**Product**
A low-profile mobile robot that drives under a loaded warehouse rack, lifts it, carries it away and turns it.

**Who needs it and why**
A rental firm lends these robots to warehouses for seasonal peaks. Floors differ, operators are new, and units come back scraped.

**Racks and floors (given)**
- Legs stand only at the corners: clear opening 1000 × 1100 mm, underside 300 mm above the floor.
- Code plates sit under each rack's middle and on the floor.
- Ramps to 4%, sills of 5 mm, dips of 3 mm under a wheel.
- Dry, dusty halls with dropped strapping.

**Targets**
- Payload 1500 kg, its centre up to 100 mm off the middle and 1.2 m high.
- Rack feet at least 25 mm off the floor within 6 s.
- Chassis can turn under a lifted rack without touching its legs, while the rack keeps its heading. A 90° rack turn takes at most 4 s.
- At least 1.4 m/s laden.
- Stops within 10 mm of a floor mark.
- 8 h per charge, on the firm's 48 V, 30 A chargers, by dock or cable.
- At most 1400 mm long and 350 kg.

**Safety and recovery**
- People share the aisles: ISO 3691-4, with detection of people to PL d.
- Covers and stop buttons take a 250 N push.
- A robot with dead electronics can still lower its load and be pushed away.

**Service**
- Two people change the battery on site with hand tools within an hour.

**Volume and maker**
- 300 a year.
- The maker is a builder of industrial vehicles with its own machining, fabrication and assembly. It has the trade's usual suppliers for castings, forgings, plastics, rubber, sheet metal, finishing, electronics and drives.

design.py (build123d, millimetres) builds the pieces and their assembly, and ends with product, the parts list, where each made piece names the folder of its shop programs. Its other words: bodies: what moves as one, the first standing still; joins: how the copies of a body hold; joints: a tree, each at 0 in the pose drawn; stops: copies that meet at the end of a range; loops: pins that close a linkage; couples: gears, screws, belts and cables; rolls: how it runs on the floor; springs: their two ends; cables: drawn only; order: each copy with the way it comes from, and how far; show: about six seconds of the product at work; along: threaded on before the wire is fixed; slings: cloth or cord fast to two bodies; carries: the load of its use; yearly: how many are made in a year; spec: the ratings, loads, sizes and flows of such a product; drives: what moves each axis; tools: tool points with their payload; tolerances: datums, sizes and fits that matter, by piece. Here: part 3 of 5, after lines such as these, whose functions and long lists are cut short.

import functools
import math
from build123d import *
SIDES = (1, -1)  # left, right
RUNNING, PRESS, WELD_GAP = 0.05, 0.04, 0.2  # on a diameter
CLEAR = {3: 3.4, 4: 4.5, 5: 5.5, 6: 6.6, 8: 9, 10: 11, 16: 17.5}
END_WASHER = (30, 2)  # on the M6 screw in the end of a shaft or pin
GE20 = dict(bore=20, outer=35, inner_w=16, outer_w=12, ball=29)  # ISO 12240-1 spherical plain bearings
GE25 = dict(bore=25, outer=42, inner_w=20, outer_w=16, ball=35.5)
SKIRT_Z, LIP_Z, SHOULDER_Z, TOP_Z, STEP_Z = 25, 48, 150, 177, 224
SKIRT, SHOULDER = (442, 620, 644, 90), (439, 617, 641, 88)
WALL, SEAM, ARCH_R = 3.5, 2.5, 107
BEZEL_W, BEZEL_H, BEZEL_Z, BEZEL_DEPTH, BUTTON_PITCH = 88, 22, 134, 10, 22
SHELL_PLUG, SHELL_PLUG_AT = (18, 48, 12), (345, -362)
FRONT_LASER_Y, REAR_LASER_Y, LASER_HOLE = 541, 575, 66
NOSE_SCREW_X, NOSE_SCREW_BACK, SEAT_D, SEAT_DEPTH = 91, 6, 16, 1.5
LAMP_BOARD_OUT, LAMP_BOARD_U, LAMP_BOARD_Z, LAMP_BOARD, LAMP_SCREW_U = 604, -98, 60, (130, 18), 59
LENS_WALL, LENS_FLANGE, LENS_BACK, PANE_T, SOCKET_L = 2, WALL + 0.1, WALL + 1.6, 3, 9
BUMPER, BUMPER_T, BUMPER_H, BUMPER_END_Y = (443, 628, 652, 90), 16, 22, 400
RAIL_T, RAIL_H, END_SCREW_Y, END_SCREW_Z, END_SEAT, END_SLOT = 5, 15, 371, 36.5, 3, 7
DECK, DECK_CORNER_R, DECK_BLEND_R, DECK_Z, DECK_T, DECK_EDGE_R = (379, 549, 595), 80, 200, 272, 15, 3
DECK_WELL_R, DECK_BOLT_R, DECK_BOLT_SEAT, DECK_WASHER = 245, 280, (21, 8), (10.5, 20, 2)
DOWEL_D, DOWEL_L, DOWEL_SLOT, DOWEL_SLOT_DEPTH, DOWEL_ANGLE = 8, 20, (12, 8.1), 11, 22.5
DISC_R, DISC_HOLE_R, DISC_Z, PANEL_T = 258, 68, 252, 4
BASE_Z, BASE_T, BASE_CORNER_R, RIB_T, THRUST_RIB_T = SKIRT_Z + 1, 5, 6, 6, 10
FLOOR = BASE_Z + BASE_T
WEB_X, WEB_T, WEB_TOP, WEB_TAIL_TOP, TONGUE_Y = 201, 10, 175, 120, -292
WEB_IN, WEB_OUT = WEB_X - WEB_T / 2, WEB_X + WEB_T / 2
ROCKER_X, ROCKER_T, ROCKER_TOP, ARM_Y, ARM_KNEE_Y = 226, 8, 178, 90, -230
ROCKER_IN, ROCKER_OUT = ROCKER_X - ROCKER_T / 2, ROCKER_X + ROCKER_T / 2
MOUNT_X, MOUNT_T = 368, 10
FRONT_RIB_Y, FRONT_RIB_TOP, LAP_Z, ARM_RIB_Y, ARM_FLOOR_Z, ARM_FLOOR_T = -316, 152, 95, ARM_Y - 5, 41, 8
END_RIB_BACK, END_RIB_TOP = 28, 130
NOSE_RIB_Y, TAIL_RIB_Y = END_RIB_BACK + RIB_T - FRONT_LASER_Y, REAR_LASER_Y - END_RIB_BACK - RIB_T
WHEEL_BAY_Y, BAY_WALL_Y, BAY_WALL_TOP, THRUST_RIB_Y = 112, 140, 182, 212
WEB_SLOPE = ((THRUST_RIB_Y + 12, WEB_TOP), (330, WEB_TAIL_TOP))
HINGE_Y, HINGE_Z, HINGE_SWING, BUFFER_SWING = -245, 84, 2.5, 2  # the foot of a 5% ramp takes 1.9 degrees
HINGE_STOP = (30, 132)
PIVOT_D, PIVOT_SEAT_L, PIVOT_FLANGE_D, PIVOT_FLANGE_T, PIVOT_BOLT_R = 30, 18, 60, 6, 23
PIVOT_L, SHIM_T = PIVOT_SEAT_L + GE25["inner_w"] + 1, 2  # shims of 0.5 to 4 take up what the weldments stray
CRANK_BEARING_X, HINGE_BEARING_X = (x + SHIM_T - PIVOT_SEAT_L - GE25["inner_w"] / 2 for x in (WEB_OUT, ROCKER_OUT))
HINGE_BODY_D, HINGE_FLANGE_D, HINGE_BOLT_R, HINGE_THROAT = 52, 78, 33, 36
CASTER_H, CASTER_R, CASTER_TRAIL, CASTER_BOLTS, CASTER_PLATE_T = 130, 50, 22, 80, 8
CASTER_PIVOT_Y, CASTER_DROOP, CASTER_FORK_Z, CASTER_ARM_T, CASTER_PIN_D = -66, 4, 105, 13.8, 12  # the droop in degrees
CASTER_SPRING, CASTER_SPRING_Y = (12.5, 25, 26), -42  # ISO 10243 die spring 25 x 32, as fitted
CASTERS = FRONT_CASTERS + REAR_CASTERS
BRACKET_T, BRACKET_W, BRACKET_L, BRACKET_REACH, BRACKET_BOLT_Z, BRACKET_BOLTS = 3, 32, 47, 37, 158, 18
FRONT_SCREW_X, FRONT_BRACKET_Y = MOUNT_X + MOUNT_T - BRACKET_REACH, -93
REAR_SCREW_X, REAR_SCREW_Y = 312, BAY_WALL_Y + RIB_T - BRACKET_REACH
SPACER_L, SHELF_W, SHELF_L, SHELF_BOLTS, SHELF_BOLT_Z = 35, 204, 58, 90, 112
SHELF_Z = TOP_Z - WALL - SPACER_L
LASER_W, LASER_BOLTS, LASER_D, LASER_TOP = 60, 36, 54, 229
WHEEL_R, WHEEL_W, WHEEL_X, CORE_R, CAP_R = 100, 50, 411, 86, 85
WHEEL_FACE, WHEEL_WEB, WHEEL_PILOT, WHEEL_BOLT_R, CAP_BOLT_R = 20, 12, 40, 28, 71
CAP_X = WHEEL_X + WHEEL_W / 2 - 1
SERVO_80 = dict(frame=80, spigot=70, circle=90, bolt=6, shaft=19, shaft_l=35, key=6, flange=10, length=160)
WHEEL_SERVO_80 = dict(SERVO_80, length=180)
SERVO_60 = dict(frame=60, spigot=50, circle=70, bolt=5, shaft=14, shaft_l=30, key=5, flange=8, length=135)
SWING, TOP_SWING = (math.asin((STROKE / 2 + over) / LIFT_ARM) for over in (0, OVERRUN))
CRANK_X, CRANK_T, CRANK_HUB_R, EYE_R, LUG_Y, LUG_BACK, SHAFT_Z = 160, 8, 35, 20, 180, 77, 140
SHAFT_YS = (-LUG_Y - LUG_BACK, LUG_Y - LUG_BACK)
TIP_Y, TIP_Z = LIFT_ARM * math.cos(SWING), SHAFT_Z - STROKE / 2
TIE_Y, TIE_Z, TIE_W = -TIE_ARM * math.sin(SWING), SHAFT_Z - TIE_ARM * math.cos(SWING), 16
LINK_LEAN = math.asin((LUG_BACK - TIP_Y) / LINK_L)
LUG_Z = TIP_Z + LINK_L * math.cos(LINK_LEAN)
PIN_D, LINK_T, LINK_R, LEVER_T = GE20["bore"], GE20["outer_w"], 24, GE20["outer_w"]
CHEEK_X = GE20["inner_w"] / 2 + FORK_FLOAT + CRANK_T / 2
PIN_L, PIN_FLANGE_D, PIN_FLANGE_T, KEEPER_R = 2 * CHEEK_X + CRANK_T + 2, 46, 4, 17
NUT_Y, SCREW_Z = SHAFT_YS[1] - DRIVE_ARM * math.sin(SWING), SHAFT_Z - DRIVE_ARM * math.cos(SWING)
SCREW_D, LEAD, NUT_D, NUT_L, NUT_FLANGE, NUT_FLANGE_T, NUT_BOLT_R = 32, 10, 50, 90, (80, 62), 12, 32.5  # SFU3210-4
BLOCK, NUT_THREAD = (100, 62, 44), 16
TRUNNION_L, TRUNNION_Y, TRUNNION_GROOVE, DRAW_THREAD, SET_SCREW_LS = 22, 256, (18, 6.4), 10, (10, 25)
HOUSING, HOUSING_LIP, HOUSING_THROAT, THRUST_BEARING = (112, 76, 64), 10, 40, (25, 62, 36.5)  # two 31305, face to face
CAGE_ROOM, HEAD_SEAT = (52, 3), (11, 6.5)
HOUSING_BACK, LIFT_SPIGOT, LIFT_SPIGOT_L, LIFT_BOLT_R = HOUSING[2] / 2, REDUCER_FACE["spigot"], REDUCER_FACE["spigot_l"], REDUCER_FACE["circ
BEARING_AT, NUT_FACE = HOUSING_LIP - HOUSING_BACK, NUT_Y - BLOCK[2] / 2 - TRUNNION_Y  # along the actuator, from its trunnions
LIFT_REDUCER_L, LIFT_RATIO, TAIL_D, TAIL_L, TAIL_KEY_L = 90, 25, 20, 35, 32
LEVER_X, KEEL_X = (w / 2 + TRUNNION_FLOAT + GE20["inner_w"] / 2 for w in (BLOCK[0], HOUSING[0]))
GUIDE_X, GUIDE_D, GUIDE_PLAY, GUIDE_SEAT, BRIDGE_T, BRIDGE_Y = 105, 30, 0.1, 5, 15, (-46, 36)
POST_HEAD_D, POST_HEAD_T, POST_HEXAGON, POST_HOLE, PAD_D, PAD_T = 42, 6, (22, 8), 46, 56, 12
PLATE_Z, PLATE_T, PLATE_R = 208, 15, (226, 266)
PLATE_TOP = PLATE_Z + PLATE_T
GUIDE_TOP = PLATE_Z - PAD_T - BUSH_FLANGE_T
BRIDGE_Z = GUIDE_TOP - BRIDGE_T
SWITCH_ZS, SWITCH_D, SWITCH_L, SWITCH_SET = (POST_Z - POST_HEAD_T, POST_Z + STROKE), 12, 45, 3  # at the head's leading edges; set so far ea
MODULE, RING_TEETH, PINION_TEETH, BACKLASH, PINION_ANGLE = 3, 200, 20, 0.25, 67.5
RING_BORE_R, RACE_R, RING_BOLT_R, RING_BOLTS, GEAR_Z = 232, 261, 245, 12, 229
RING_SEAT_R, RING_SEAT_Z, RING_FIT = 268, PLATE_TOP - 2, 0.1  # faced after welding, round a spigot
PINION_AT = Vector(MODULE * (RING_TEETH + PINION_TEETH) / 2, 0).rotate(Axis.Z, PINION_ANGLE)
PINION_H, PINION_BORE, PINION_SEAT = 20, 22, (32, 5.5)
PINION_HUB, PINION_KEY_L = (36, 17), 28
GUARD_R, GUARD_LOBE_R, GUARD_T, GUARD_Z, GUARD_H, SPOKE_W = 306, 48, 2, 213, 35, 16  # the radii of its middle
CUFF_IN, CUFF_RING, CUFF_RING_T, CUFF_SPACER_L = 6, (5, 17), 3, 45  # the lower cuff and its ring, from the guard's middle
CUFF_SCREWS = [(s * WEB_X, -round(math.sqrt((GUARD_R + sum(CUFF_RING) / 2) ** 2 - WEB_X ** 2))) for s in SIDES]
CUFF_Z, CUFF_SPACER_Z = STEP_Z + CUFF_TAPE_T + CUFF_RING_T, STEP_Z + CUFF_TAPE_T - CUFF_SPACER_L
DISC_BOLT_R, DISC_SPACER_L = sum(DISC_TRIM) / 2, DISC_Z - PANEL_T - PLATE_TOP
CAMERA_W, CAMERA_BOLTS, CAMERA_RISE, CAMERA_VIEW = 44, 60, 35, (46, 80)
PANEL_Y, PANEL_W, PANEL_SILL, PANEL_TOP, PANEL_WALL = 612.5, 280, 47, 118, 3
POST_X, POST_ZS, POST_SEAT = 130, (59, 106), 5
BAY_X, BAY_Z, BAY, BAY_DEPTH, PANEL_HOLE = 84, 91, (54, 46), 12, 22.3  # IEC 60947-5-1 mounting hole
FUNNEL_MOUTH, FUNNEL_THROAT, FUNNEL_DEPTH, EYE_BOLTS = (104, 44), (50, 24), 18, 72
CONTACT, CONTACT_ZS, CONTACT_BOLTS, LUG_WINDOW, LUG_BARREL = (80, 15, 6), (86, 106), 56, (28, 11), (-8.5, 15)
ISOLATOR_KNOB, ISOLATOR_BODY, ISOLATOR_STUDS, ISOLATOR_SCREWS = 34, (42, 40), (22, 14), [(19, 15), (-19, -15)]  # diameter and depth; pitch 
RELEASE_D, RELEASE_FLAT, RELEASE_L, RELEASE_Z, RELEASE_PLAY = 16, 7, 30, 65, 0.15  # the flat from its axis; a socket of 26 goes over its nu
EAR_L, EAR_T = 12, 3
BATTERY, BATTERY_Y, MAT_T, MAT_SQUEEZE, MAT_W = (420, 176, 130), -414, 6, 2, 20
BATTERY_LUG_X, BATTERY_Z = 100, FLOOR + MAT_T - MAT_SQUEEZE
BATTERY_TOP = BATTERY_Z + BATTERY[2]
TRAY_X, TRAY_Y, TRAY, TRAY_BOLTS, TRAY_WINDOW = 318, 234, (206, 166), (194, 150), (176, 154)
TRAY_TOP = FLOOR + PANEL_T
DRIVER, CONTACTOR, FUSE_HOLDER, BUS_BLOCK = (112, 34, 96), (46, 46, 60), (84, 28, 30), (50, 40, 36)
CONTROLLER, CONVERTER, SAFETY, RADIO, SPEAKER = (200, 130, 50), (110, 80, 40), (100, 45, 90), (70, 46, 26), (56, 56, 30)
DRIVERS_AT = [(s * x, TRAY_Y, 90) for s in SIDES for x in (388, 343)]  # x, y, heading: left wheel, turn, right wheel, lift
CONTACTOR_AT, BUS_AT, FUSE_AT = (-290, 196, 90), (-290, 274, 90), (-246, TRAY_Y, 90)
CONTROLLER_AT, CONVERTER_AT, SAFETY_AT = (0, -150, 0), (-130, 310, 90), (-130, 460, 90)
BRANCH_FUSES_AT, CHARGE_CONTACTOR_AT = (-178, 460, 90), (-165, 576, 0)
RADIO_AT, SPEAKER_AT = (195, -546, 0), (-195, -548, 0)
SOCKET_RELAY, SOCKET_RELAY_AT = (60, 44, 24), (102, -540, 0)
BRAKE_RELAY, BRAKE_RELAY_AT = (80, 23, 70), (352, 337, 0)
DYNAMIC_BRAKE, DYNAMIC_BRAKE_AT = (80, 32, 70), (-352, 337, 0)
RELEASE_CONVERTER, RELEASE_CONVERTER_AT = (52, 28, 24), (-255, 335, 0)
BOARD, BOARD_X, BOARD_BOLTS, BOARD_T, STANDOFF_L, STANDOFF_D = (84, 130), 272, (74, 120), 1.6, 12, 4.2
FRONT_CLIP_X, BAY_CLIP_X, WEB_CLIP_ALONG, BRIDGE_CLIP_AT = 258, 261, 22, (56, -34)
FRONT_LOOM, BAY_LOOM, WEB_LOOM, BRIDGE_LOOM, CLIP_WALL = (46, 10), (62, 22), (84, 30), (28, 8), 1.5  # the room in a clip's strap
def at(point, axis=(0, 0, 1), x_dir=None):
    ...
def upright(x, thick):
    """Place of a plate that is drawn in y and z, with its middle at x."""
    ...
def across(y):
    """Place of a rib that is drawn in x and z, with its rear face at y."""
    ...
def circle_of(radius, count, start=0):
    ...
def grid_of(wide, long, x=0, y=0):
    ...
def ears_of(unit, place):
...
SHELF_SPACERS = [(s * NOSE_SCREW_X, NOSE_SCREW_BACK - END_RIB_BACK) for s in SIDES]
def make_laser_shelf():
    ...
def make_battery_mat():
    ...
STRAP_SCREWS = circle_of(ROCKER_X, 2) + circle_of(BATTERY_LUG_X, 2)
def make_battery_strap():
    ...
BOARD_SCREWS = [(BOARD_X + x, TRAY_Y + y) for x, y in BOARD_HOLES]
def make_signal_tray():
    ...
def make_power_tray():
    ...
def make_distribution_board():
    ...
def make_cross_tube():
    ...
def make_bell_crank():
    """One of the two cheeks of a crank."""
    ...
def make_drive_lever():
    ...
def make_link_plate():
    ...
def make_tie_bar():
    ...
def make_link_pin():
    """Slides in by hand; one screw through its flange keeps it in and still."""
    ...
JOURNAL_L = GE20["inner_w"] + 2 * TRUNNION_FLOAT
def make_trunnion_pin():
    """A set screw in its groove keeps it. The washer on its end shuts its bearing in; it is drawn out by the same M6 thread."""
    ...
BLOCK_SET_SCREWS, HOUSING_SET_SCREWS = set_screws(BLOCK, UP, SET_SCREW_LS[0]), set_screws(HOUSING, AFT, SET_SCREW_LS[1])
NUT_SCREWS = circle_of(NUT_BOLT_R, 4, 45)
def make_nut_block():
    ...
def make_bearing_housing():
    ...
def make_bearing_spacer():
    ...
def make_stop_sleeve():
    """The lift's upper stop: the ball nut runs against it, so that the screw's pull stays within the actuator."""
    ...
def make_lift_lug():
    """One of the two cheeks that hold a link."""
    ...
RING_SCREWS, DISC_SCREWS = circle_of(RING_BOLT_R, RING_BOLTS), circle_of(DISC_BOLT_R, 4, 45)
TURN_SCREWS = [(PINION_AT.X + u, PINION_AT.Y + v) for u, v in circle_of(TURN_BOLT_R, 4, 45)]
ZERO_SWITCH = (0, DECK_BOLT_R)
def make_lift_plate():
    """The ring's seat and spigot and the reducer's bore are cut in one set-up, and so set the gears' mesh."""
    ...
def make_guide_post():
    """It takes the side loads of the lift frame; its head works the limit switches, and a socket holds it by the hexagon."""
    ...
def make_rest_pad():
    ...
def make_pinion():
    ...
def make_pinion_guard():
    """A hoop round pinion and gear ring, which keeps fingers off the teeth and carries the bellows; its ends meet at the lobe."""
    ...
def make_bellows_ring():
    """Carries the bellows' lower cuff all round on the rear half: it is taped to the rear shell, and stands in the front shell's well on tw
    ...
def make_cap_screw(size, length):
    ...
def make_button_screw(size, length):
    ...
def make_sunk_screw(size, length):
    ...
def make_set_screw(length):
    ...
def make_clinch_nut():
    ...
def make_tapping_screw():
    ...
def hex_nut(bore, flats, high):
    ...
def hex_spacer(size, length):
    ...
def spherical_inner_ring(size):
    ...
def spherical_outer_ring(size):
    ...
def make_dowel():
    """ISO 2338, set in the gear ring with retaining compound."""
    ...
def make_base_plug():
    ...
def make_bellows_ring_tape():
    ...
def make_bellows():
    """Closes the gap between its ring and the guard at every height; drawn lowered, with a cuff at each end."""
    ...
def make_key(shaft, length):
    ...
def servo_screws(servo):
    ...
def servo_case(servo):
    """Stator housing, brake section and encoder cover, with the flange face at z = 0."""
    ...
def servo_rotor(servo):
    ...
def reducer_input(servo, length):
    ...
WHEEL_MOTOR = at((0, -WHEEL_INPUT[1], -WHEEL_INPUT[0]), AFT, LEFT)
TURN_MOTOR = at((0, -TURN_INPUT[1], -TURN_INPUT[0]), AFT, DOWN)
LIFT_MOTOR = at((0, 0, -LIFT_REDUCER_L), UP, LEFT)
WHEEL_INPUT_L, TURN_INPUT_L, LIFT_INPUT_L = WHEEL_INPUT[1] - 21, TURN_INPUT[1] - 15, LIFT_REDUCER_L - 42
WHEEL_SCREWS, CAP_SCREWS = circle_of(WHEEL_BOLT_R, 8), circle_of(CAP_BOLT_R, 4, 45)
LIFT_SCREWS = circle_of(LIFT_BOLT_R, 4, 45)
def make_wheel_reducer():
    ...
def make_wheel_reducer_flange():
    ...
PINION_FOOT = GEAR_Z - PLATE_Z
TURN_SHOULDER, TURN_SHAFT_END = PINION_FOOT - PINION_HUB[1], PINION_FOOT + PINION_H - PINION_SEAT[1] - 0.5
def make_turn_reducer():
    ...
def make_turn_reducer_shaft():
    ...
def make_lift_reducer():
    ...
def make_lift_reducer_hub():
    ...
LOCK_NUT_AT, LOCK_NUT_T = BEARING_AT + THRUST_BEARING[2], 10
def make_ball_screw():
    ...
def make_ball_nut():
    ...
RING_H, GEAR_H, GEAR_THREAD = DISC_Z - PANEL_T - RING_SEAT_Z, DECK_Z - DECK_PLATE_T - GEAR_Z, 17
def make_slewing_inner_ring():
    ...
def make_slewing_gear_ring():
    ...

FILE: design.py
WHEEL_IN, WHEEL_OUT = (WHEEL_X - MOUNT_X - s * WHEEL_W / 2 for s in SIDES)


def make_wheel_core():
    face, web = CAP_X - MOUNT_X, WHEEL_FACE + WHEEL_WEB
    with BuildPart() as part:
        revolve(section([((WHEEL_PILOT + RUNNING) / 2, WHEEL_FACE), (CORE_R, WHEEL_FACE), (CORE_R, face), (CAP_BOLT_R - 6, face), (CAP_BOLT_R - 9, web), ((WHEEL_PILOT + RUNNING) / 2, web)]), Axis.Z)
        with Locations(*WHEEL_SCREWS):
            Hole(CLEAR[8] / 2, 2 * WHEEL_W)
        with Locations(*[(x, y, face) for x, y in CAP_SCREWS]):
            Hole(2, 10)
    return part.part


def make_tyre():
    with BuildPart() as part:
        revolve(section([(CORE_R, WHEEL_IN), (WHEEL_R, WHEEL_IN), (WHEEL_R, WHEEL_OUT), (CORE_R, WHEEL_OUT)]), Axis.Z)
        fillet(part.edges().filter_by(GeomType.CIRCLE).group_by(SortBy.RADIUS)[-1], 5)
    return part.part


def kingpin_outline(grow=0):
    return [(0, CASTER_H - 17), (15 + grow, CASTER_H - 17), (15 + grow, CASTER_H - 8 - grow), (20 + grow, CASTER_H - 8 - grow), (20 + grow, CASTER_H - 3 + grow), (0, CASTER_H - 3 + grow)]


def make_caster_plate():
    with BuildPart() as part:
        with BuildSketch(Plane.XY.offset(CASTER_H)):
            RectangleRounded(100, 100, 12)
            holes(grid_of(CASTER_BOLTS, CASTER_BOLTS), CLEAR[8])
        extrude(amount=-CASTER_PLATE_T)
        with Locations((0, 0, CASTER_H - CASTER_PLATE_T)):
            Cylinder(45, 16 - CASTER_PLATE_T, align=HANGING)
        revolve(section(kingpin_outline(RUNNING)), Axis.Z, mode=Mode.SUBTRACT)
    return part.part


CASTER_ARM_R, CASTER_NOSE_R, CASTER_SEAT_Z = 10, 11, CASTER_FORK_Z - CASTER_SPRING[2]


def make_caster_fork():
    """The swivel head with a nose, whose two cheeks hold the arm's pin and the bar that ends its droop."""
    nose, heel, wide, droop = CASTER_PIVOT_Y - CASTER_NOSE_R, CASTER_SPRING_Y + 8, 30, math.radians(CASTER_DROOP)
    bar_top = CASTER_R - CASTER_ARM_R / math.cos(droop) - (heel - CASTER_PIVOT_Y) * math.tan(droop)
    with BuildPart() as part:
        revolve(section(kingpin_outline()), Axis.Z)
        with Locations((0, 0, CASTER_FORK_Z)):
            Cylinder(43, 8.95, align=STANDING)
            Box(wide, -nose, 7, align=(Align.CENTER, Align.MAX, Align.MIN))
        with BuildSketch(Plane.YZ):
            Polygon((nose, CASTER_FORK_Z), (nose, CASTER_R - 8), (CASTER_PIVOT_Y, bar_top - 6), (heel, bar_top - 6), (heel, CASTER_R), (nose + 20, CASTER_SEAT_Z - 8), (nose + 20, CASTER_FORK_Z), align=None)
        extrude(amount=wide / 2, both=True)
        with Locations((0, 0, bar_top)):
            Box(CASTER_ARM_T + 0.2, -2 * nose, CASTER_FORK_Z - bar_top, align=STANDING, mode=Mode.SUBTRACT)
        with Locations(at((0, CASTER_PIVOT_Y, CASTER_R), LEFT)):
            Cylinder(CASTER_PIN_D / 2, wide)
    return part.part


def make_caster_arm():
    """Its post bears under the swivel head, straight over the axle."""
    pivot, axle, low = (CASTER_PIVOT_Y, CASTER_R), (CASTER_TRAIL, CASTER_R), CASTER_R - CASTER_ARM_R
    with BuildPart() as part:
        with BuildSketch(Plane.YZ):
            Polygon((CASTER_PIVOT_Y, low), (CASTER_TRAIL, low), (CASTER_TRAIL + 10, CASTER_R), (CASTER_TRAIL + 10, CASTER_FORK_Z), (CASTER_TRAIL - 10, CASTER_FORK_Z), (CASTER_TRAIL - 16, CASTER_SEAT_Z - 4),
                    (CASTER_SPRING_Y - 10, CASTER_SEAT_Z - 4), (CASTER_PIVOT_Y, CASTER_R + CASTER_ARM_R), align=None)
            for centre, radius in ((pivot, CASTER_ARM_R), (axle, 17)):
                with Locations(centre):
                    Circle(radius)
            holes([pivot], CASTER_PIN_D + RUNNING)
            holes([axle], 17 + RUNNING)
        extrude(amount=CASTER_ARM_T / 2, both=True)
        with Locations((0, CASTER_SPRING_Y, CASTER_SEAT_Z)):
            Cylinder(CASTER_SPRING[1] / 2, 5, align=HANGING)
            Cylinder(CASTER_SPRING[0] / 2 - 0.5, 8, align=STANDING)
    return part.part


def make_caster_wheels():
    half = [(8.5, 7), (CASTER_R - 2, 7), (CASTER_R, 9), (CASTER_R, 31), (CASTER_R - 2, 33), (24, 33), (22, 30), (0, 30)]
    with BuildPart() as part:
        revolve(section(half + [(r, -z) for r, z in half[::-1]]), Axis.Z)
    return part.part


def make_contact_strip():
    with BuildPart() as part:
        extrude(plan(BUMPER, back=-BUMPER_END_Y), BUMPER_H)
        fillet([e for e in part.edges() if e.bounding_box().size.Z < 0.01 and e.center().Y < -BUMPER_END_Y - 1], 7)
        extrude(plan(BUMPER, BUMPER_T), BUMPER_H, mode=Mode.SUBTRACT)
    return part.part


def make_laser():
    base, top, head = TOP_Z - SHELF_Z, LASER_TOP - SHELF_Z, LASER_D / 2
    with BuildPart() as part:
        with BuildSketch():
            RectangleRounded(LASER_W, LASER_W, 6)
        extrude(amount=base)
        revolve(section([(0, base), (head + 0.5, base), (head + 0.5, base + 2), (head - 1.5, top - 12), (head, top - 11), (head, top - 3), (head - 3, top), (0, top)]), Axis.Z)
        with Locations(*[(x, y, base) for x, y in grid_of(LASER_W - 12, LASER_W - 12)]):
            Hole(2.5, 2)
        with Locations(*[(x, y + END_RIB_BACK) for x, y in LASER_SCREWS]):
            Cylinder(2, 8, align=STANDING, mode=Mode.SUBTRACT)
    return part.part


def make_depth_camera():
    with BuildPart() as part:
        with BuildSketch():
            RectangleRounded(EYE_BOLTS + 9, 12, 3)
            holes(circle_of(EYE_BOLTS / 2, 2), 3.2)
        extrude(amount=-EAR_T)
        Box(62, 28, 26, align=HANGING)
        with Locations(*circle_of(11, 2)):
            Cylinder(8, 4, align=STANDING)
        with Locations(*[(x, y, 4) for x, y in circle_of(11, 2)]):
            Hole(5, 1.5)
    return part.part


def make_code_camera():
    with BuildPart() as part:
        with BuildSketch():
            RectangleRounded(CAMERA_BOLTS + 12, CAMERA_W, 4)
            holes(CAMERA_SCREWS, CLEAR[4])
        extrude(amount=EAR_T)
        with BuildSketch():
            RectangleRounded(CAMERA_W, CAMERA_W, 4)
        extrude(amount=-28)
        Cylinder(20, 8, align=STANDING)
        with Locations((0, 0, 8)):
            Hole(9, 1.5)
    return part.part


def panel_device(head, thread, depth):
    """A round panel device: its head's half section stands on z = 0, and its threaded barrel goes through the panel."""
    with BuildPart() as part:
        revolve(section([*head, (thread / 2, 0), (thread / 2, -12), (thread / 2 - 1, -12), (thread / 2 - 1, -depth), (0, -depth)]), Axis.Z)
    return part.part


def make_stop_button():
    return panel_device([(0, 23), (10, 23), (14, 21.5), (15.5, 19), (15.5, 13), (10, 11), (10, 7), (14, 7), (14, 1.5), (11, 1.5)], 22, 40)


def make_charging_socket():
    with BuildPart() as part:
        add(panel_device([(0, 2), (12, 2), (12, 8), (16, 8), (16, 0)], 22, 30))
        with Locations(*[(x, y, 2) for x, y in circle_of(6, 4)]):
            Hole(2, 8)
    return part.part


def make_isolator():
    """Screwed to the panel from behind, with its knob through it and two M8 studs at its back."""
    body, depth = ISOLATOR_BODY
    with BuildPart() as part:
        with BuildSketch(Plane.XY.offset(-PANEL_WALL)):
            RectangleRounded(48, body, 4)
            holes(ISOLATOR_SCREWS, 4)
        extrude(amount=-7)
        with Locations((0, 0, -PANEL_WALL)):
            Cylinder(body / 2, depth, align=HANGING)
            Cylinder(ISOLATOR_KNOB / 2, PANEL_WALL + 6, align=STANDING)
        with BuildSketch(Plane.XY.offset(6)):
            SlotOverall(ISOLATOR_KNOB - 1, 9)
        extrude(amount=12)
        with Locations(*[(x, y, -PANEL_WALL - depth) for x, y in circle_of(ISOLATOR_STUDS[0] / 2, 2)]):
            Cylinder(8 / 2, ISOLATOR_STUDS[1], align=HANGING)
    return part.part


def make_release_switch():
    with BuildPart() as part:
        add(panel_device([(0, 3), (8, 3), (9, 2), (9, 0)], RELEASE_D, RELEASE_L))
        with Locations((0, -RELEASE_FLAT)):
            Box(RELEASE_D, RELEASE_D, RELEASE_L, align=(Align.CENTER, Align.MAX, Align.MAX), mode=Mode.SUBTRACT)
        with Locations((0, 0, 3)):
            Box(1.6, 7, 10, align=HANGING, mode=Mode.SUBTRACT)
    return part.part


def make_shell_plug():
    """A socket that is stuck under the shell, and the plug that is latched in it."""
    wide, long, high = SHELL_PLUG
    with BuildPart() as part:
        Box(wide, long / 2, high, align=(Align.CENTER, Align.MIN, Align.MAX))
        with Locations((0, 0, -1)):
            Box(wide - 2, long / 2, high - 2, align=(Align.CENTER, Align.MAX, Align.MAX))
    return part.part


def make_cable_lug():
    with BuildPart() as part:
        with BuildSketch():
            add(lever(5, -LUG_BARREL[0], 3.2, 180))
            holes([(0, 0)], CLEAR[5])
        extrude(amount=-1)
        with Locations((LUG_BARREL[0], 0)):
            Cylinder(3, LUG_BARREL[1], align=HANGING)
    return part.part


def make_push_button():
    return panel_device([(0, 3), (5.5, 3), (5.5, 2), (7, 2), (8, 1), (8, 0)], SWITCH_D, 22)


def barrel(diameter, length):
    with BuildPart() as part:
        Cylinder(diameter / 2, length, align=HANGING)
    return part.part


def unit(size, plugs=(), fins=0, round_body=False):
    """A cased electrical unit with an ear at each end and its plugs (x, y, length, width) on top."""
    long, wide, high = size
    with BuildPart() as part:
        with BuildSketch():
            RectangleRounded(long + 2 * EAR_L, min(wide, 30), 3)
            holes(ears_of(size, (0, 0, 0)), CLEAR[4])
        extrude(amount=EAR_T)
        with BuildSketch():
            Circle(long / 2) if round_body else RectangleRounded(long, wide, 3)
        extrude(amount=high)
        if fins:
            with Locations((0, wide / 2, 8)):
                with GridLocations(long / (fins + 1), 0, fins, 1):
                    Box(5, 14, high, align=STANDING, mode=Mode.SUBTRACT)
        for x, y, plug_l, plug_w in plugs:
            with Locations((x, y, high)):
                Box(plug_l, plug_w, PLUG_H, align=STANDING)
    return part.part


PLUG_H = 10
DRIVER_PLUGS = [(-40, -4, 22, 14), (-12, -4, 22, 14), (14, -4, 18, 12), (40, -4, 22, 12)]  # motor and brake, encoder, CAN and enable, supply
CONTROLLER_PLUGS = [(x, y, 18, 14) for y in (-45, 0, 45) for x in (-75, -45, -15, 15, 45, 75)]
PAIR = lambda gap: [(s * gap / 2, 0, 12, 12) for s in SIDES]
CONVERTER_PLUGS, SAFETY_PLUGS = [(s * 42, -10, 14, 30) for s in SIDES], [(x, 0, 16, 38) for x in (34, -34, 0)]
CONTACTOR_PLUGS, FUSE_PLUGS, RELAY_PLUGS, BUS_PLUGS = PAIR(22), PAIR(62), PAIR(36), [(0, 0, 44, 34)]
BRANCH_PLUGS = [*FUSE_PLUGS, (0, 0, 12, 12)]  # in, converter, charging
BRAKE_RELAY_PLUGS = [(x, 0, 14, 16) for x in (-28, 0, 28)]  # in, out, coils and feedback
DYNAMIC_BRAKE_PLUGS = [(x, 0, 14, 22) for x in (30, 12, -8, -30)]  # coil, motor, driver, key switch
RELEASE_PLUGS = PAIR(28)  # in, out
BATTERY_PLUG, BATTERY_SCREWS = (-45, 70, 44, 24, 36), [(s * BATTERY_LUG_X, 0) for s in SIDES]


def make_battery():
    with BuildPart() as part:
        Box(*BATTERY, align=STANDING)
        fillet(part.edges().filter_by(Axis.Z), 8)
        with Locations((*BATTERY_PLUG[:2], BATTERY[2])):
            Box(*BATTERY_PLUG[2:], align=STANDING)
        with Locations(*[(s * 150, 20, BATTERY[2]) for s in SIDES]):
            Box(36, 80, 14, align=HANGING, mode=Mode.SUBTRACT)  # grips
        with Locations(*[(x, y, BATTERY[2]) for x, y in BATTERY_SCREWS]):
            Hole(4 / 2, 10)
    return part.part


def loom_clip(room, edge=None):
    """A strap round a loom. Its foot is pushed onto a plate's edge, or stuck to a face."""
    with BuildPart() as part:
        with BuildSketch(Plane.XZ):
            for grow, mode in ((CLIP_WALL, Mode.ADD), (0, Mode.SUBTRACT)):
                with Locations((0, CLIP_WALL + room[1] / 2)):
                    RectangleRounded(room[0] + 2 * grow, room[1] + 2 * grow, 2 + grow, mode=mode)
        extrude(amount=2.4, both=True)
        Box(24, edge + 2 * CLIP_WALL if edge else 19, CLIP_WALL, align=STANDING)
        if edge:
            with GridLocations(0, edge + CLIP_WALL - 0.1, 1, 2):
                Box(24, CLIP_WALL + 0.1, 8, align=HANGING)
    return part.part


def make_radio():
    with BuildPart() as part:
        add(unit(RADIO))
        with Locations(*[(s * 24, 8, RADIO[2]) for s in SIDES]):
            Cylinder(4.5, 85, align=STANDING)
    return part.part


# ---------------------------------------------------------------- where the copies stand

WHEELS = [at((s * MOUNT_X, 0, WHEEL_R), (s, 0, 0), (0, 0, -s)) for s in SIDES]
WHEEL_MOTORS = [place * WHEEL_MOTOR * Rot(0, 0, 90 * s) for place, s in zip(WHEELS, SIDES)]

ACTUATOR = at((0, TRUNNION_Y, SCREW_Z), AFT, RIGHT)
LIFT_REDUCER = ACTUATOR * Pos(0, 0, HOUSING_BACK) * Rot(180, 0, 0)
TURN_REDUCER = Pos(PINION_AT.X, PINION_AT.Y, PLATE_Z) * Rot(0, 0, 180)
TURN_SHAFT = Pos(PINION_AT.X, PINION_AT.Y, PLATE_Z) * Rot(0, 0, PINION_ANGLE)
BIG_MOTORS, SMALL_MOTOR = [*WHEEL_MOTORS, LIFT_REDUCER * LIFT_MOTOR * Rot(0, 0, 180)], TURN_REDUCER * TURN_MOTOR
PIVOT_BEARINGS = [at((s * x, y, z), (s, 0, 0)) for x, y, z in (*[(CRANK_BEARING_X, y, SHAFT_Z) for y in SHAFT_YS], (HINGE_BEARING_X, HINGE_Y, HINGE_Z)) for s in SIDES]
HINGE_HOUSINGS = [at((s * WEB_IN, HINGE_Y, HINGE_Z), (s, 0, 0), AFT) for s in SIDES]
PIVOTS = ([at((s * (WEB_OUT + SHIM_T), y, SHAFT_Z), (s, 0, 0), AFT) for y in SHAFT_YS for s in SIDES]  # the crank shafts, the hinge and its stop
          + [at((s * (ROCKER_OUT + SHIM_T), HINGE_Y, HINGE_Z), (s, 0, 0), AFT) for s in SIDES] + [at((s * WEB_IN, *HINGE_STOP), (-s, 0, 0), AFT) for s in SIDES])
CRANKS = [(s, y) for y in SHAFT_YS for s in SIDES]  # front left, front right, rear left, rear right
CHEEK_XS = (CRANK_X - CHEEK_X, CRANK_X + CHEEK_X)
PINS = [(s, y + dy, z) for dy, z in ((TIE_Y, TIE_Z), (TIP_Y, TIP_Z), (LUG_BACK, LUG_Z)) for s, y in CRANKS]  # at the ties, the tips and the lugs
KEEPER_WAYS = [way for way in ((0, -TIE_Y, SHAFT_Z - TIE_Z), (0, -TIP_Y, SHAFT_Z - TIP_Z), UP) for _ in CRANKS]
PIN_PLACES = [at((s * (CHEEK_XS[0] - CRANK_T / 2), y, z), (-s, 0, 0), way) for (s, y, z), way in zip(PINS, KEEPER_WAYS)]
TRUNNIONS = [at((s * wide / 2, y, SCREW_Z), (s, 0, 0)) for wide, y in ((HOUSING[0], TRUNNION_Y), (BLOCK[0], NUT_Y)) for s in SIDES]
LINK_BEARINGS = [at((s * CRANK_X, y, z), LEFT) for s, y, z in PINS] + [at((s * x, y, SCREW_Z), LEFT) for x, y in ((KEEL_X, TRUNNION_Y), (LEVER_X, NUT_Y)) for s in SIDES]
LASER_YS = (FRONT_LASER_Y, REAR_LASER_Y)
SHELVES = [end * Pos(0, END_RIB_BACK - y, SHELF_Z) for end, y in zip(ENDS, LASER_YS)]
SHELL_BRACKETS = ([at((s * (MOUNT_X + MOUNT_T), FRONT_BRACKET_Y, SHELL_BRACKET_Z), UP, (0, s, 0)) for s in SIDES]
                  + [at((s * REAR_SCREW_X, BAY_WALL_Y + RIB_T, SHELL_BRACKET_Z), UP, RIGHT) for s in SIDES])
BAYS = [end * at((x, BAY_DEPTH - PANEL_Y, BAY_Z), FORE, LEFT) for x in (-BAY_X, BAY_X) for end in ENDS]  # two stop buttons, socket, isolator
DEPTH_CAMERA = at((0, FUNNEL_DEPTH + PANEL_WALL - PANEL_Y, BAY_Z), FORE, LEFT)
BEZEL = at((0, -SHOULDER[1] - 0.3, BEZEL_Z), FORE, LEFT)
BUTTONS = [BEZEL * Pos(k * BUTTON_PITCH, 0, PANEL_WALL - BEZEL_DEPTH) for k in (-1, 0, 1)]
LAMPS = [end * lamp_board_place(s) * end for end in ENDS for s in SIDES]  # the rear boards are turned round, so that their plugs clear the castors' pots
END_BLOCKS = [end * at((s * (BUMPER[0] - BUMPER_T), -END_SCREW_Y, END_SCREW_Z), (s, 0, 0), FORE) for end in ENDS for s in SIDES]
CONTACTS, RELEASE = [at((0, PANEL_Y, z), AFT, LEFT) for z in CONTACT_ZS], at((0, PANEL_Y, RELEASE_Z), AFT, LEFT)
SHELL_PLUGS = [Pos(s * SHELL_PLUG_AT[0], SHELL_PLUG_AT[1], TOP_Z - WALL) for s in SIDES]
SWITCHES = [at((GUIDE_X, -POST_HEAD_D / 2 - 2, z), AFT) for z in SWITCH_ZS] + [Pos(*ZERO_SWITCH, GEAR_Z - 2)]
SWITCH_NUTS = ([at((GUIDE_X, y, z), way, LEFT) for y, way in ((BRIDGE_RIB_Y - RIB_T, FORE), (BRIDGE_RIB_Y, AFT)) for z in SWITCH_ZS]
               + [at((*ZERO_SWITCH, PLATE_Z), DOWN), Pos(*ZERO_SWITCH, PLATE_TOP)])
WEB_EDGE = Edge.make_line(*[(0, y, z) for y, z in WEB_SLOPE])
WEB_CLIP = at(WEB_EDGE @ 0 + (WEB_EDGE % 0) * WEB_CLIP_ALONG, Vector(LEFT).cross(WEB_EDGE % 0), WEB_EDGE % 0)
stood = lambda place, z: Pos(*place[:2], z) * Rot(0, 0, place[2])
from_behind = lambda x, y, z: at((x, y, z), DOWN)

if __name__ == "__main__":
    web, rocker_web, wheel_plate, arm_rib, end_rib, keel, bay_wall = make_main_web(), make_rocker_web(), make_wheel_plate(), make_arm_rib(), make_end_rib(), make_keel(), make_bay_wall()
    pot, lid, hinge_housing, bush, pivot, shim, rail = make_caster_pot(), make_caster_lid(), make_hinge_housing(), make_flanged_bush(), make_pivot_pin(), make_pivot_shim(), make_bumper_rail()
    stop_ring, buffer, base_plug, shell_plug, deck_washer = make_stop_ring(), make_hinge_buffer(), make_base_plug(), make_shell_plug(), ring(*DECK_WASHER)
    tube, crank, drive_lever, link, tie, pin = make_cross_tube(), make_bell_crank(), make_drive_lever(), make_link_plate(), make_tie_bar(), make_link_pin()
    link_inner, link_outer, pivot_inner, pivot_outer = spherical_inner_ring(GE20), spherical_outer_ring(GE20), spherical_inner_ring(GE25), spherical_outer_ring(GE25)
    trunnion, end_washer, lug, post, pad = make_trunnion_pin(), ring(CLEAR[6], *END_WASHER), make_lift_lug(), make_guide_post(), make_rest_pad()
    caster_plate, fork, caster_arm, caster_spring, caster_wheels = make_caster_plate(), make_caster_fork(), make_caster_arm(), ring(*CASTER_SPRING), make_caster_wheels()
    reducer, flange, reducer_hub = make_wheel_reducer(), make_wheel_reducer_flange(), reducer_input(SERVO_80, WHEEL_INPUT_L)
    motor, rotor, core, tyre, cap = servo_case(WHEEL_SERVO_80), servo_rotor(WHEEL_SERVO_80), make_wheel_core(), make_tyre(), make_wheel_cap()
    wheel_cover, disc_cover, code_camera, laser, shelf, bracket = make_wheel_screw_cover(), make_disc_screw_cover(), make_code_camera(), make_laser(), make_laser_shelf(), make_shell_bracket()
    shell_spacer, disc_spacer, standoff, tapping_screw = hex_spacer(5, SPACER_L), hex_spacer(4, DISC_SPACER_L), ring(3, STANDOFF_D, STANDOFF_L), make_tapping_screw()
    strip, end_block, contact, stop_button, stop_ring_label = make_contact_strip(), make_end_block(), make_charging_contact(), make_stop_button(), ring(PANEL_HOLE, 42, 1.5)
    panel_nut, thin_nut, button, switch, eye, pane = hex_nut(22, 27, 6), hex_nut(SWITCH_D, 17, 4), make_push_button(), barrel(SWITCH_D, SWITCH_L), barrel(SWITCH_D, 20), make_sensor_window()
    left_lens, right_lens, lamp_board, driver = make_left_light_lens(), make_right_light_lens(), make_lamp_board(), unit(DRIVER, DRIVER_PLUGS, 9)
    panel_post, arm_floor, lowered = make_panel_post(), make_arm_floor(), Rot(0, 0, -math.degrees(SWING))
    clinch_nut, lug_terminal, camera_spacer, cuff_spacer = make_clinch_nut(), make_cable_lug(), hex_spacer(4, CAMERA_RISE), hex_spacer(4, CUFF_SPACER_L)

    assembly = Compound(children=[
        Pos(0, 0, BASE_Z) * make_rear_base(),  # Rear base-1
        *[upright(s * WEB_X, WEB_T) * web for s in SIDES],  # Main web
        across(THRUST_RIB_Y + THRUST_RIB_T) * make_thrust_rib(),  # Thrust rib-1
        *[upright(s * KEEL_X, LEVER_T) * keel for s in SIDES],  # Keel
        *[across(y) * end_rib for y in (NOSE_RIB_Y, TAIL_RIB_Y + RIB_T)],  # End rib
        *[place * bay_wall for place in (across(BAY_WALL_Y + RIB_T), ENDS[1] * across(-BAY_WALL_Y))],  # Bay wall
        Pos(0, 0, BRIDGE_Z) * make_guide_bridge(),  # Guide bridge-1
        across(BRIDGE_RIB_Y) * make_bridge_rib(),  # Bridge rib-1
        Pos(0, 0, BASE_Z) * make_front_base(),  # Front base-1
        *[upright(s * ROCKER_X, ROCKER_T) * rocker_web for s in SIDES],  # Rocker web
        *[upright(s * (MOUNT_X + MOUNT_T / 2), MOUNT_T) * wheel_plate for s in SIDES],  # Wheel plate
        across(FRONT_RIB_Y) * make_front_rib(),  # Front rib-1
        *[Pos(s * (MOUNT_X + ROCKER_OUT) / 2, 0, FLOOR) * across(ARM_RIB_Y) * arm_rib for s in SIDES],  # Arm rib
        *[at((s * (MOUNT_X + ROCKER_OUT) / 2, 0, ARM_FLOOR_Z + ARM_FLOOR_T * (s < 0)), (0, 0, s), (s, 0, 0)) * arm_floor for s in SIDES],  # Arm floor
        *[Pos(x, y, FLOOR) * pot for x, y in CASTERS],  # Caster pot
        *[Pos(x, y, CASTER_H) * lid for x, y in CASTERS],  # Caster lid
        *[end * Pos(0, 0, FLOOR) * rail for end in ENDS],  # Bumper rail
        *[end * Pos(s * POST_X, 0) * across(POST_SEAT + PANEL_WALL + RIB_T - PANEL_Y) * panel_post for end in ENDS for s in SIDES],  # Panel post
        *[upright(s * (ROCKER_IN - RIB_T / 2), RIB_T) * Pos(HINGE_STOP) * stop_ring for s in SIDES],  # Stop ring
        *[place * hinge_housing for place in HINGE_HOUSINGS],  # Hinge housing
        *[place * from_behind(x, y, -PIVOT_FLANGE_T) * make_button_screw(6, 16) for place in HINGE_HOUSINGS for x, y in circle_of(HINGE_BOLT_R, 4, 45)],  # Hinge housing screw, thread lock
        *[place * pivot_inner for place in PIVOT_BEARINGS],  # Pivot bearing inner ring
        *[place * pivot_outer for place in PIVOT_BEARINGS],  # Pivot bearing outer ring
        *[Pos(s * GUIDE_X, 0, GUIDE_TOP) * bush for s in SIDES],  # Flanged bush
        *[Pos(s * GUIDE_X, 0, BASE_Z) * base_plug for s in SIDES],  # Base plug
        *[place * Pos(0, 0, -SHIM_T) * shim for place in PIVOTS[:6]],  # Pivot shim
        *[place * pivot for place in PIVOTS],  # Pivot pin
        *[place * Pos(x, y, PIVOT_FLANGE_T) * make_button_screw(6, 16) for place in PIVOTS for x, y in circle_of(PIVOT_BOLT_R, 4, 45)],  # Pivot screw
        *[upright(s * ROCKER_X, ROCKER_T) * Pos(HINGE_STOP) * buffer for s in SIDES],  # Hinge buffer

        *[Pos(x, y) * caster_plate for x, y in CASTERS],  # Caster plate
        *[Pos(x, y) * fork for x, y in CASTERS],  # Caster fork
        *[Pos(x, y) * caster_arm for x, y in CASTERS],  # Caster arm
        *[Pos(x, y + CASTER_SPRING_Y, CASTER_SEAT_Z) * caster_spring for x, y in CASTERS],  # Caster spring
        *[at((x, y + CASTER_TRAIL, CASTER_R), LEFT) * caster_wheels for x, y in CASTERS],  # Caster wheel
        *[from_behind(*p, CASTER_H - CASTER_PLATE_T) * make_cap_screw(8, 16) for x, y in CASTERS for p in grid_of(CASTER_BOLTS, CASTER_BOLTS, x, y)],  # Caster screw

        *[place * reducer for place in WHEELS],  # Wheel reducer
        *[place * flange for place in WHEELS],  # Wheel reducer flange
        *[place * reducer_hub for place in WHEEL_MOTORS],  # Wheel reducer input
        *[place * motor for place in WHEEL_MOTORS],  # Wheel motor
        *[place * rotor for place in WHEEL_MOTORS],  # Wheel motor rotor
        *[place * from_behind(x, y, -SERVO_80["flange"]) * make_cap_screw(6, 20) for place in BIG_MOTORS for x, y in servo_screws(SERVO_80)],  # Motor screw
        *[place * Pos(x, y, MOUNT_T) * make_cap_screw(6, 20) for place in WHEELS for x, y in REDUCER_SCREWS],  # Wheel reducer screw
        *[place * core for place in WHEELS],  # Wheel core
        *[place * tyre for place in WHEELS],  # Tyre
        *[place * Pos(x, y, WHEEL_FACE + WHEEL_WEB) * make_cap_screw(8, 25) for place in WHEELS for x, y in WHEEL_SCREWS],  # Wheel screw
        *[place * Pos(0, 0, CAP_X - MOUNT_X + PANEL_T) * cap for place in WHEELS],  # Wheel cap
        *[place * Pos(x, y, CAP_X - MOUNT_X + PANEL_T) * make_sunk_screw(4, 12) for place in WHEELS for x, y in CAP_SCREWS],  # Wheel cap screw
        *[place * Pos(0, 0, CAP_X - MOUNT_X + PANEL_T) * end * wheel_cover for place in WHEELS for end in ENDS],  # Wheel screw cover

        *[at((0, y, SHAFT_Z), LEFT) * tube for y in SHAFT_YS],  # Cross tube
        *[Pos(0, y, SHAFT_Z) * upright(s * x, CRANK_T) * lowered * crank for s, y in CRANKS for x in CHEEK_XS],  # Bell crank
        *[Pos(0, SHAFT_YS[1], SHAFT_Z) * upright(s * LEVER_X, LEVER_T) * lowered * drive_lever for s in SIDES],  # Drive lever
        *[Pos(0, sum(SHAFT_YS) / 2 + TIE_Y, TIE_Z) * upright(s * CRANK_X, LINK_T) * tie for s in SIDES],  # Tie bar
        *[Pos(0, y + (TIP_Y + LUG_BACK) / 2, (TIP_Z + LUG_Z) / 2) * upright(s * CRANK_X, LINK_T) * Rot(0, 0, 90 - math.degrees(LINK_LEAN)) * link for s, y in CRANKS],  # Link plate
        *[place * link_inner for place in LINK_BEARINGS],  # Link bearing inner ring
        *[place * link_outer for place in LINK_BEARINGS],  # Link bearing outer ring
        *[place * pin for place in PIN_PLACES],  # Link pin
        *[place * Pos(KEEPER_R, 0, PIN_FLANGE_T) * make_cap_screw(5, 10) for place in PIN_PLACES],  # Keeper screw
        *[place * trunnion for place in TRUNNIONS],  # Trunnion pin
        *[place * Pos(0, 0, JOURNAL_L) * end_washer for place in TRUNNIONS],  # Trunnion washer
        *[place * Pos(0, 0, JOURNAL_L + END_WASHER[1]) * make_button_screw(6, 10) for place in TRUNNIONS],  # Trunnion screw, thread lock
        *[ACTUATOR * Pos(0, 0, NUT_Y - TRUNNION_Y) * place * make_set_screw(SET_SCREW_LS[0]) for place in BLOCK_SET_SCREWS],  # Block set screw, thread lock
        *[ACTUATOR * place * make_set_screw(SET_SCREW_LS[1]) for place in HOUSING_SET_SCREWS],  # Housing set screw, thread lock
        ACTUATOR * make_bearing_housing(),  # Bearing housing-1
        ACTUATOR * Pos(0, 0, -HOUSING_BACK) * make_stop_sleeve(),  # Stop sleeve-1
        ACTUATOR * Pos(0, 0, BEARING_AT) * ring(THRUST_BEARING[0], 44, THRUST_BEARING[2]),  # Screw bearing inner ring-1
        ACTUATOR * Pos(0, 0, BEARING_AT) * ring(44 + RUNNING, *THRUST_BEARING[1:]),  # Screw bearing outer ring-1
        ACTUATOR * Pos(0, 0, LOCK_NUT_AT) * make_bearing_spacer(),  # Bearing spacer-1
        ACTUATOR * Pos(0, 0, LOCK_NUT_AT) * hex_nut(THRUST_BEARING[0], 36, LOCK_NUT_T),  # Bearing lock nut-1
        ACTUATOR * make_ball_screw(),  # Ball screw-1
        ACTUATOR * Pos(0, 0, NUT_FACE) * make_ball_nut(),  # Ball nut-1
        ACTUATOR * Pos(0, 0, NUT_Y - TRUNNION_Y) * make_nut_block(),  # Nut block-1
        *[ACTUATOR * from_behind(x, y, NUT_FACE - NUT_FLANGE_T) * make_cap_screw(8, 25) for x, y in NUT_SCREWS],  # Ball nut screw
        ACTUATOR * Pos(0, 0, HOUSING_BACK + 1) * make_key(TAIL_D, TAIL_KEY_L),  # Screw key-1
        LIFT_REDUCER * make_lift_reducer(),  # Lift reducer-1
        LIFT_REDUCER * make_lift_reducer_hub(),  # Lift reducer hub-1
        BIG_MOTORS[2] * reducer_input(SERVO_80, LIFT_INPUT_L),  # Lift reducer input-1
        *[ACTUATOR * from_behind(x, y, HEAD_SEAT[1] - HOUSING_BACK) * make_cap_screw(6, 70) for x, y in LIFT_SCREWS],  # Lift reducer screw
        BIG_MOTORS[2] * servo_case(SERVO_80),  # Lift motor-1
        BIG_MOTORS[2] * servo_rotor(SERVO_80),  # Lift motor rotor-1

        Pos(0, 0, PLATE_Z) * make_lift_plate(),  # Lift plate-1
        *[Pos(0, y + LUG_BACK, LUG_Z) * upright(s * x, CRANK_T) * lug for s, y in CRANKS for x in CHEEK_XS],  # Lift lug
        Pos(0, 0, GUARD_Z) * Rot(0, 0, PINION_ANGLE) * make_pinion_guard(),  # Pinion guard-1
        Pos(0, 0, CUFF_Z) * make_bellows(),  # Bellows-1
        Pos(0, 0, CUFF_Z) * make_bellows_ring(),  # Bellows ring-1
        Pos(0, 0, STEP_Z) * make_bellows_ring_tape(),  # Bellows ring tape-1
        *[Pos(x, y, CUFF_SPACER_Z) * cuff_spacer for x, y in CUFF_SCREWS],  # Bellows spacer
        *[Pos(x, y, CUFF_Z) * make_sunk_screw(4, 12) for x, y in CUFF_SCREWS],  # Bellows ring screw
        *[Pos(s * GUIDE_X, 0, PLATE_Z + GUIDE_SEAT) * post for s in SIDES],  # Guide post
        *[Pos(s * GUIDE_X, 0, PLATE_TOP) * make_cap_screw(16, 30) for s in SIDES],  # Post screw, thread lock
        *[Pos(s * GUIDE_X, 0, PLATE_Z - PAD_T) * pad for s in SIDES],  # Rest pad
        Pos(0, 0, RING_SEAT_Z) * make_slewing_inner_ring(),  # Slewing inner ring-1
        Pos(0, 0, GEAR_Z) * make_slewing_gear_ring(),  # Slewing gear ring-1
        *[Pos(x, y, RING_SEAT_Z + RING_H - 10) * make_cap_screw(8, 30) for x, y in RING_SCREWS],  # Ring screw
        TURN_REDUCER * make_turn_reducer(),  # Turn reducer-1
        TURN_SHAFT * make_turn_reducer_shaft(),  # Turn reducer shaft-1
        SMALL_MOTOR * reducer_input(SERVO_60, TURN_INPUT_L),  # Turn reducer input-1
        SMALL_MOTOR * servo_case(SERVO_60),  # Turn motor-1
        SMALL_MOTOR * servo_rotor(SERVO_60),  # Turn motor rotor-1
        *[SMALL_MOTOR * from_behind(x, y, -SERVO_60["flange"]) * make_cap_screw(5, 20) for x, y in servo_screws(SERVO_60)],  # Turn motor screw
        *[Pos(x, y, PLATE_TOP) * make_button_screw(6, 25) for x, y in TURN_SCREWS],  # Turn reducer screw
        TURN_SHAFT * Pos(0, 0, TURN_SHOULDER + 1.5) * make_key(PINION_BORE, PINION_KEY_L),  # Pinion key-1
        TURN_SHAFT * Pos(0, 0, PINION_FOOT) * make_pinion(),  # Pinion-1
        TURN_SHAFT * Pos(0, 0, TURN_SHAFT_END + 0.5) * end_washer,  # Pinion washer-1
        TURN_SHAFT * Pos(0, 0, TURN_SHAFT_END + 0.5 + END_WASHER[1]) * make_button_screw(6, 16),  # Pinion screw, thread lock-1
        *[Pos(x, y, PLATE_TOP) * disc_spacer for x, y in DISC_SCREWS],  # Disc spacer
        Pos(0, 0, DISC_Z) * make_centre_disc(),  # Centre disc-1
        Pos(0, 0, DISC_Z - PANEL_T) * make_camera_cup(),  # Camera cup-1
        *[Pos(x, y, DISC_Z) * make_sunk_screw(4, 12) for x, y in DISC_SCREWS],  # Disc screw
        *[Pos(0, 0, DISC_Z) * end * disc_cover for end in ENDS],  # Disc screw cover
        Pos(0, 0, DECK_Z) * make_deck(),  # Deck-1
        Pos(*DOWEL_AT, GEAR_Z + GEAR_H - DOWEL_L / 2) * make_dowel(),  # Deck dowel-1
        *[Pos(x, y, DECK_Z - DECK_BOLT_SEAT[1]) * deck_washer for x, y in DECK_SCREWS],  # Deck washer
        *[Pos(x, y, DECK_Z - DECK_BOLT_SEAT[1] + DECK_WASHER[2]) * make_button_screw(10, 30) for x, y in DECK_SCREWS],  # Deck screw, thread lock

        Pos(0, BATTERY_Y, FLOOR) * make_battery_mat(),  # Battery mat-1
        Pos(0, BATTERY_Y, BATTERY_Z) * make_battery(),  # Battery-1
        Pos(0, BATTERY_Y, BATTERY_TOP) * make_battery_strap(),  # Battery strap-1
        *[Pos(x, BATTERY_Y, BATTERY_TOP + PANEL_T) * make_button_screw(4, 12) for x, y in STRAP_SCREWS],  # Strap screw
        Pos(TRAY_X, TRAY_Y, FLOOR) * make_signal_tray(),  # Signal tray-1
        Pos(-TRAY_X, TRAY_Y, FLOOR) * make_power_tray(),  # Power tray-1
        *[Pos(x, y, TRAY_TOP) * make_button_screw(4, 8) for x, y in TRAY_SCREWS],  # Tray screw
        *[stood(place, TRAY_TOP) * driver for place in DRIVERS_AT],  # Servo driver
        stood(CONTACTOR_AT, TRAY_TOP) * unit(CONTACTOR, CONTACTOR_PLUGS, round_body=True),  # Contactor-1
        stood(BUS_AT, TRAY_TOP) * unit(BUS_BLOCK, BUS_PLUGS),  # Bus block-1
        stood(FUSE_AT, TRAY_TOP) * unit(FUSE_HOLDER, FUSE_PLUGS),  # Main fuse-1
        stood(CONTROLLER_AT, FLOOR) * unit(CONTROLLER, CONTROLLER_PLUGS),  # Controller-1
        stood(CONVERTER_AT, FLOOR) * unit(CONVERTER, CONVERTER_PLUGS, 9),  # Converter-1
        stood(SAFETY_AT, FLOOR) * unit(SAFETY, SAFETY_PLUGS),  # Safety controller-1
        stood(BRANCH_FUSES_AT, FLOOR) * unit(FUSE_HOLDER, BRANCH_PLUGS),  # Branch fuses-1
        stood(CHARGE_CONTACTOR_AT, FLOOR) * unit(CONTACTOR, CONTACTOR_PLUGS, round_body=True),  # Charge contactor-1
        stood(BRAKE_RELAY_AT, FLOOR) * unit(BRAKE_RELAY, BRAKE_RELAY_PLUGS),  # Brake relay-1
        stood(DYNAMIC_BRAKE_AT, FLOOR) * unit(DYNAMIC_BRAKE, DYNAMIC_BRAKE_PLUGS),  # Dynamic brake-1
        stood(RELEASE_CONVERTER_AT, FLOOR) * unit(RELEASE_CONVERTER, RELEASE_PLUGS),  # Release converter-1
        stood(RADIO_AT, FLOOR) * make_radio(),  # Radio-1
        stood(SPEAKER_AT, FLOOR) * unit(SPEAKER, round_body=True),  # Speaker-1
        stood(SOCKET_RELAY_AT, FLOOR) * unit(SOCKET_RELAY, RELAY_PLUGS),  # Socket relay-1

        *[Pos(x, y, z + EAR_T) * make_button_screw(4, 8) for z, units in ((TRAY_TOP, LEFT_TRAY_UNITS + RIGHT_TRAY_UNITS), (FLOOR, FLOOR_UNITS + NOSE_UNITS)) for x, y in unit_screws(units)],  # Unit screw, thread lock
        *[Pos(x, y, FLOOR) * standoff for x, y in BOARD_SCREWS],  # Board standoff
        Pos(BOARD_X, TRAY_Y, FLOOR + STANDOFF_L) * make_distribution_board(),  # Distribution board-1
        *[Pos(x, y, FLOOR + STANDOFF_L + BOARD_T) * make_cap_screw(3, 8) for x, y in BOARD_SCREWS],  # Board screw
        *[Pos(x, y, FLOOR) * camera_spacer for x, y in CAMERA_SCREWS],  # Camera spacer
        *[place * code_camera for place in (at((0, 0, FLOOR + CAMERA_RISE + EAR_T), DOWN, LEFT), Pos(0, 0, PLATE_TOP))],  # Code camera
        *[Pos(x, y, z + EAR_T) * make_button_screw(4, 8) for z in (FLOOR + CAMERA_RISE, PLATE_TOP) for x, y in CAMERA_SCREWS],  # Camera screw, thread lock
        *[place * switch for place in SWITCHES],  # Proximity switch
        *[place * thin_nut for place in SWITCH_NUTS],  # Switch nut
        *[Pos(s * FRONT_CLIP_X, FRONT_RIB_Y - RIB_T / 2, FRONT_RIB_TOP) * loom_clip(FRONT_LOOM, RIB_T) for s in SIDES],  # Front loom clip
        *[Pos(s * BAY_CLIP_X, BAY_WALL_Y + RIB_T / 2, BAY_WALL_TOP) * loom_clip(BAY_LOOM, RIB_T) for s in SIDES],  # Bay loom clip
        *[Pos(s * WEB_X, 0) * WEB_CLIP * loom_clip(WEB_LOOM, WEB_T) for s in SIDES],  # Web loom clip
        *[Pos(s * BRIDGE_CLIP_AT[0], BRIDGE_CLIP_AT[1], GUIDE_TOP) * loom_clip(BRIDGE_LOOM) for s in SIDES],  # Bridge loom clip

        *[place * shelf for place in SHELVES],  # Laser shelf
        *[place * Pos(0, -END_RIB_BACK) * laser for place in SHELVES],  # Laser scanner
        *[place * from_behind(x, y, -BRACKET_T) * make_button_screw(4, 8) for place in SHELVES for x, y in LASER_SCREWS],  # Laser screw
        *[place * at((s * SHELF_BOLTS / 2, -BRACKET_T, SHELF_BOLT_Z - SHELF_Z), FORE) * make_button_screw(5, 10) for place in SHELVES for s in SIDES],  # Shelf screw, thread lock
        *[place * Pos(x, y) * shell_spacer for place in SHELVES for x, y in SHELF_SPACERS],  # Shell spacer
        *[place * from_behind(x, y, -BRACKET_T) * clinch_nut for place in SHELVES for x, y in SHELF_SPACERS],  # Shelf nut
        *[place * bracket for place in SHELL_BRACKETS],  # Shell bracket
        *[place * from_behind(0, BRACKET_REACH, -BRACKET_T) * clinch_nut for place in SHELL_BRACKETS],  # Bracket nut
        *[place * at((s * BRACKET_BOLTS / 2, -BRACKET_T, BRACKET_BOLT_Z - SHELL_BRACKET_Z), FORE) * make_button_screw(5, 10) for place in SHELL_BRACKETS for s in SIDES],  # Bracket screw, thread lock
        ENDS[0] * make_nose_panel(),  # Nose panel-1
        ENDS[1] * make_tail_panel(),  # Tail panel-1
        *[end * at((x, POST_SEAT - PANEL_Y, z), FORE) * make_button_screw(4, 8) for end in ENDS for x, z in PANEL_SCREWS],  # Panel screw
        *[place * stop_ring_label for place in BAYS[:2]],  # Stop button collar
        *[place * stop_button for place in BAYS[:2]],  # Stop button
        BAYS[2] * make_charging_socket(),  # Charging socket-1
        BAYS[3] * make_isolator(),  # Isolator switch-1
        *[BAYS[3] * Pos(x, y) * make_button_screw(4, 8) for x, y in ISOLATOR_SCREWS],  # Isolator screw
        *[place * from_behind(0, 0, -PANEL_WALL) * panel_nut for place in BAYS[:3]],  # Panel nut
        RELEASE * make_release_switch(),  # Brake release switch-1
        RELEASE * at((0, 0, -PANEL_WALL), DOWN, LEFT) * hex_nut(RELEASE_D, 19, 3),  # Release switch nut-1
        DEPTH_CAMERA * make_depth_camera(),  # Depth camera-1
        *[DEPTH_CAMERA * from_behind(s * EYE_BOLTS / 2, 0, -EAR_T) * tapping_screw for s in SIDES],  # Depth camera screw
        *[place * contact for place in CONTACTS],  # Charging contact
        *[place * from_behind(s * CONTACT_BOLTS / 2, 0, -PANEL_WALL) * make_button_screw(5, 8) for place in CONTACTS for s in SIDES],  # Contact screw
        *[place * lug_terminal for place in CONTACTS],  # Cable lug
        *[place * from_behind(0, 0, -1) * make_button_screw(5, 6) for place in CONTACTS],  # Terminal screw, thread lock
        *[end * Pos(0, 0, END_SCREW_Z - BUMPER_H / 2) * strip for end in ENDS],  # Contact strip
        *[place * end_block for place in END_BLOCKS],  # End block
        *[place * Pos(0, 0, END_SEAT) * make_button_screw(4, 8) for place in END_BLOCKS],  # End block screw

        ENDS[0] * make_front_shell(),  # Front shell-1
        ENDS[1] * make_rear_shell(),  # Rear shell-1
        *[end * Pos(x, y, z - SEAT_DEPTH) * make_button_screw(5, 10) for end, front in zip(ENDS, (True, False)) for x, y, z in shell_screws(front)],  # Shell screw
        *[end * LENS_PLANES[0].location * left_lens for end in ENDS],  # Left light lens
        *[end * LENS_PLANES[1].location * right_lens for end in ENDS],  # Right light lens
        *[place * lamp_board for place in LAMPS],  # Lamp board
        *[place * from_behind(s * LAMP_SCREW_U, 0, 0) * tapping_screw for place in LAMPS for s in SIDES],  # Lamp screw
        *[eye_plane(s).location * pane for s in SIDES],  # Sensor window
        *[eye_plane(s).location * Pos(0, 0, 1 - PANE_T) * eye for s in SIDES],  # Corner sensor
        BEZEL * make_button_bezel(),  # Button bezel-1
        *[place * button for place in BUTTONS],  # Push button
        *[place * from_behind(0, 0, -PANEL_WALL) * thin_nut for place in BUTTONS],  # Button nut
        *[place * shell_plug for place in SHELL_PLUGS],  # Shell plug
    ])
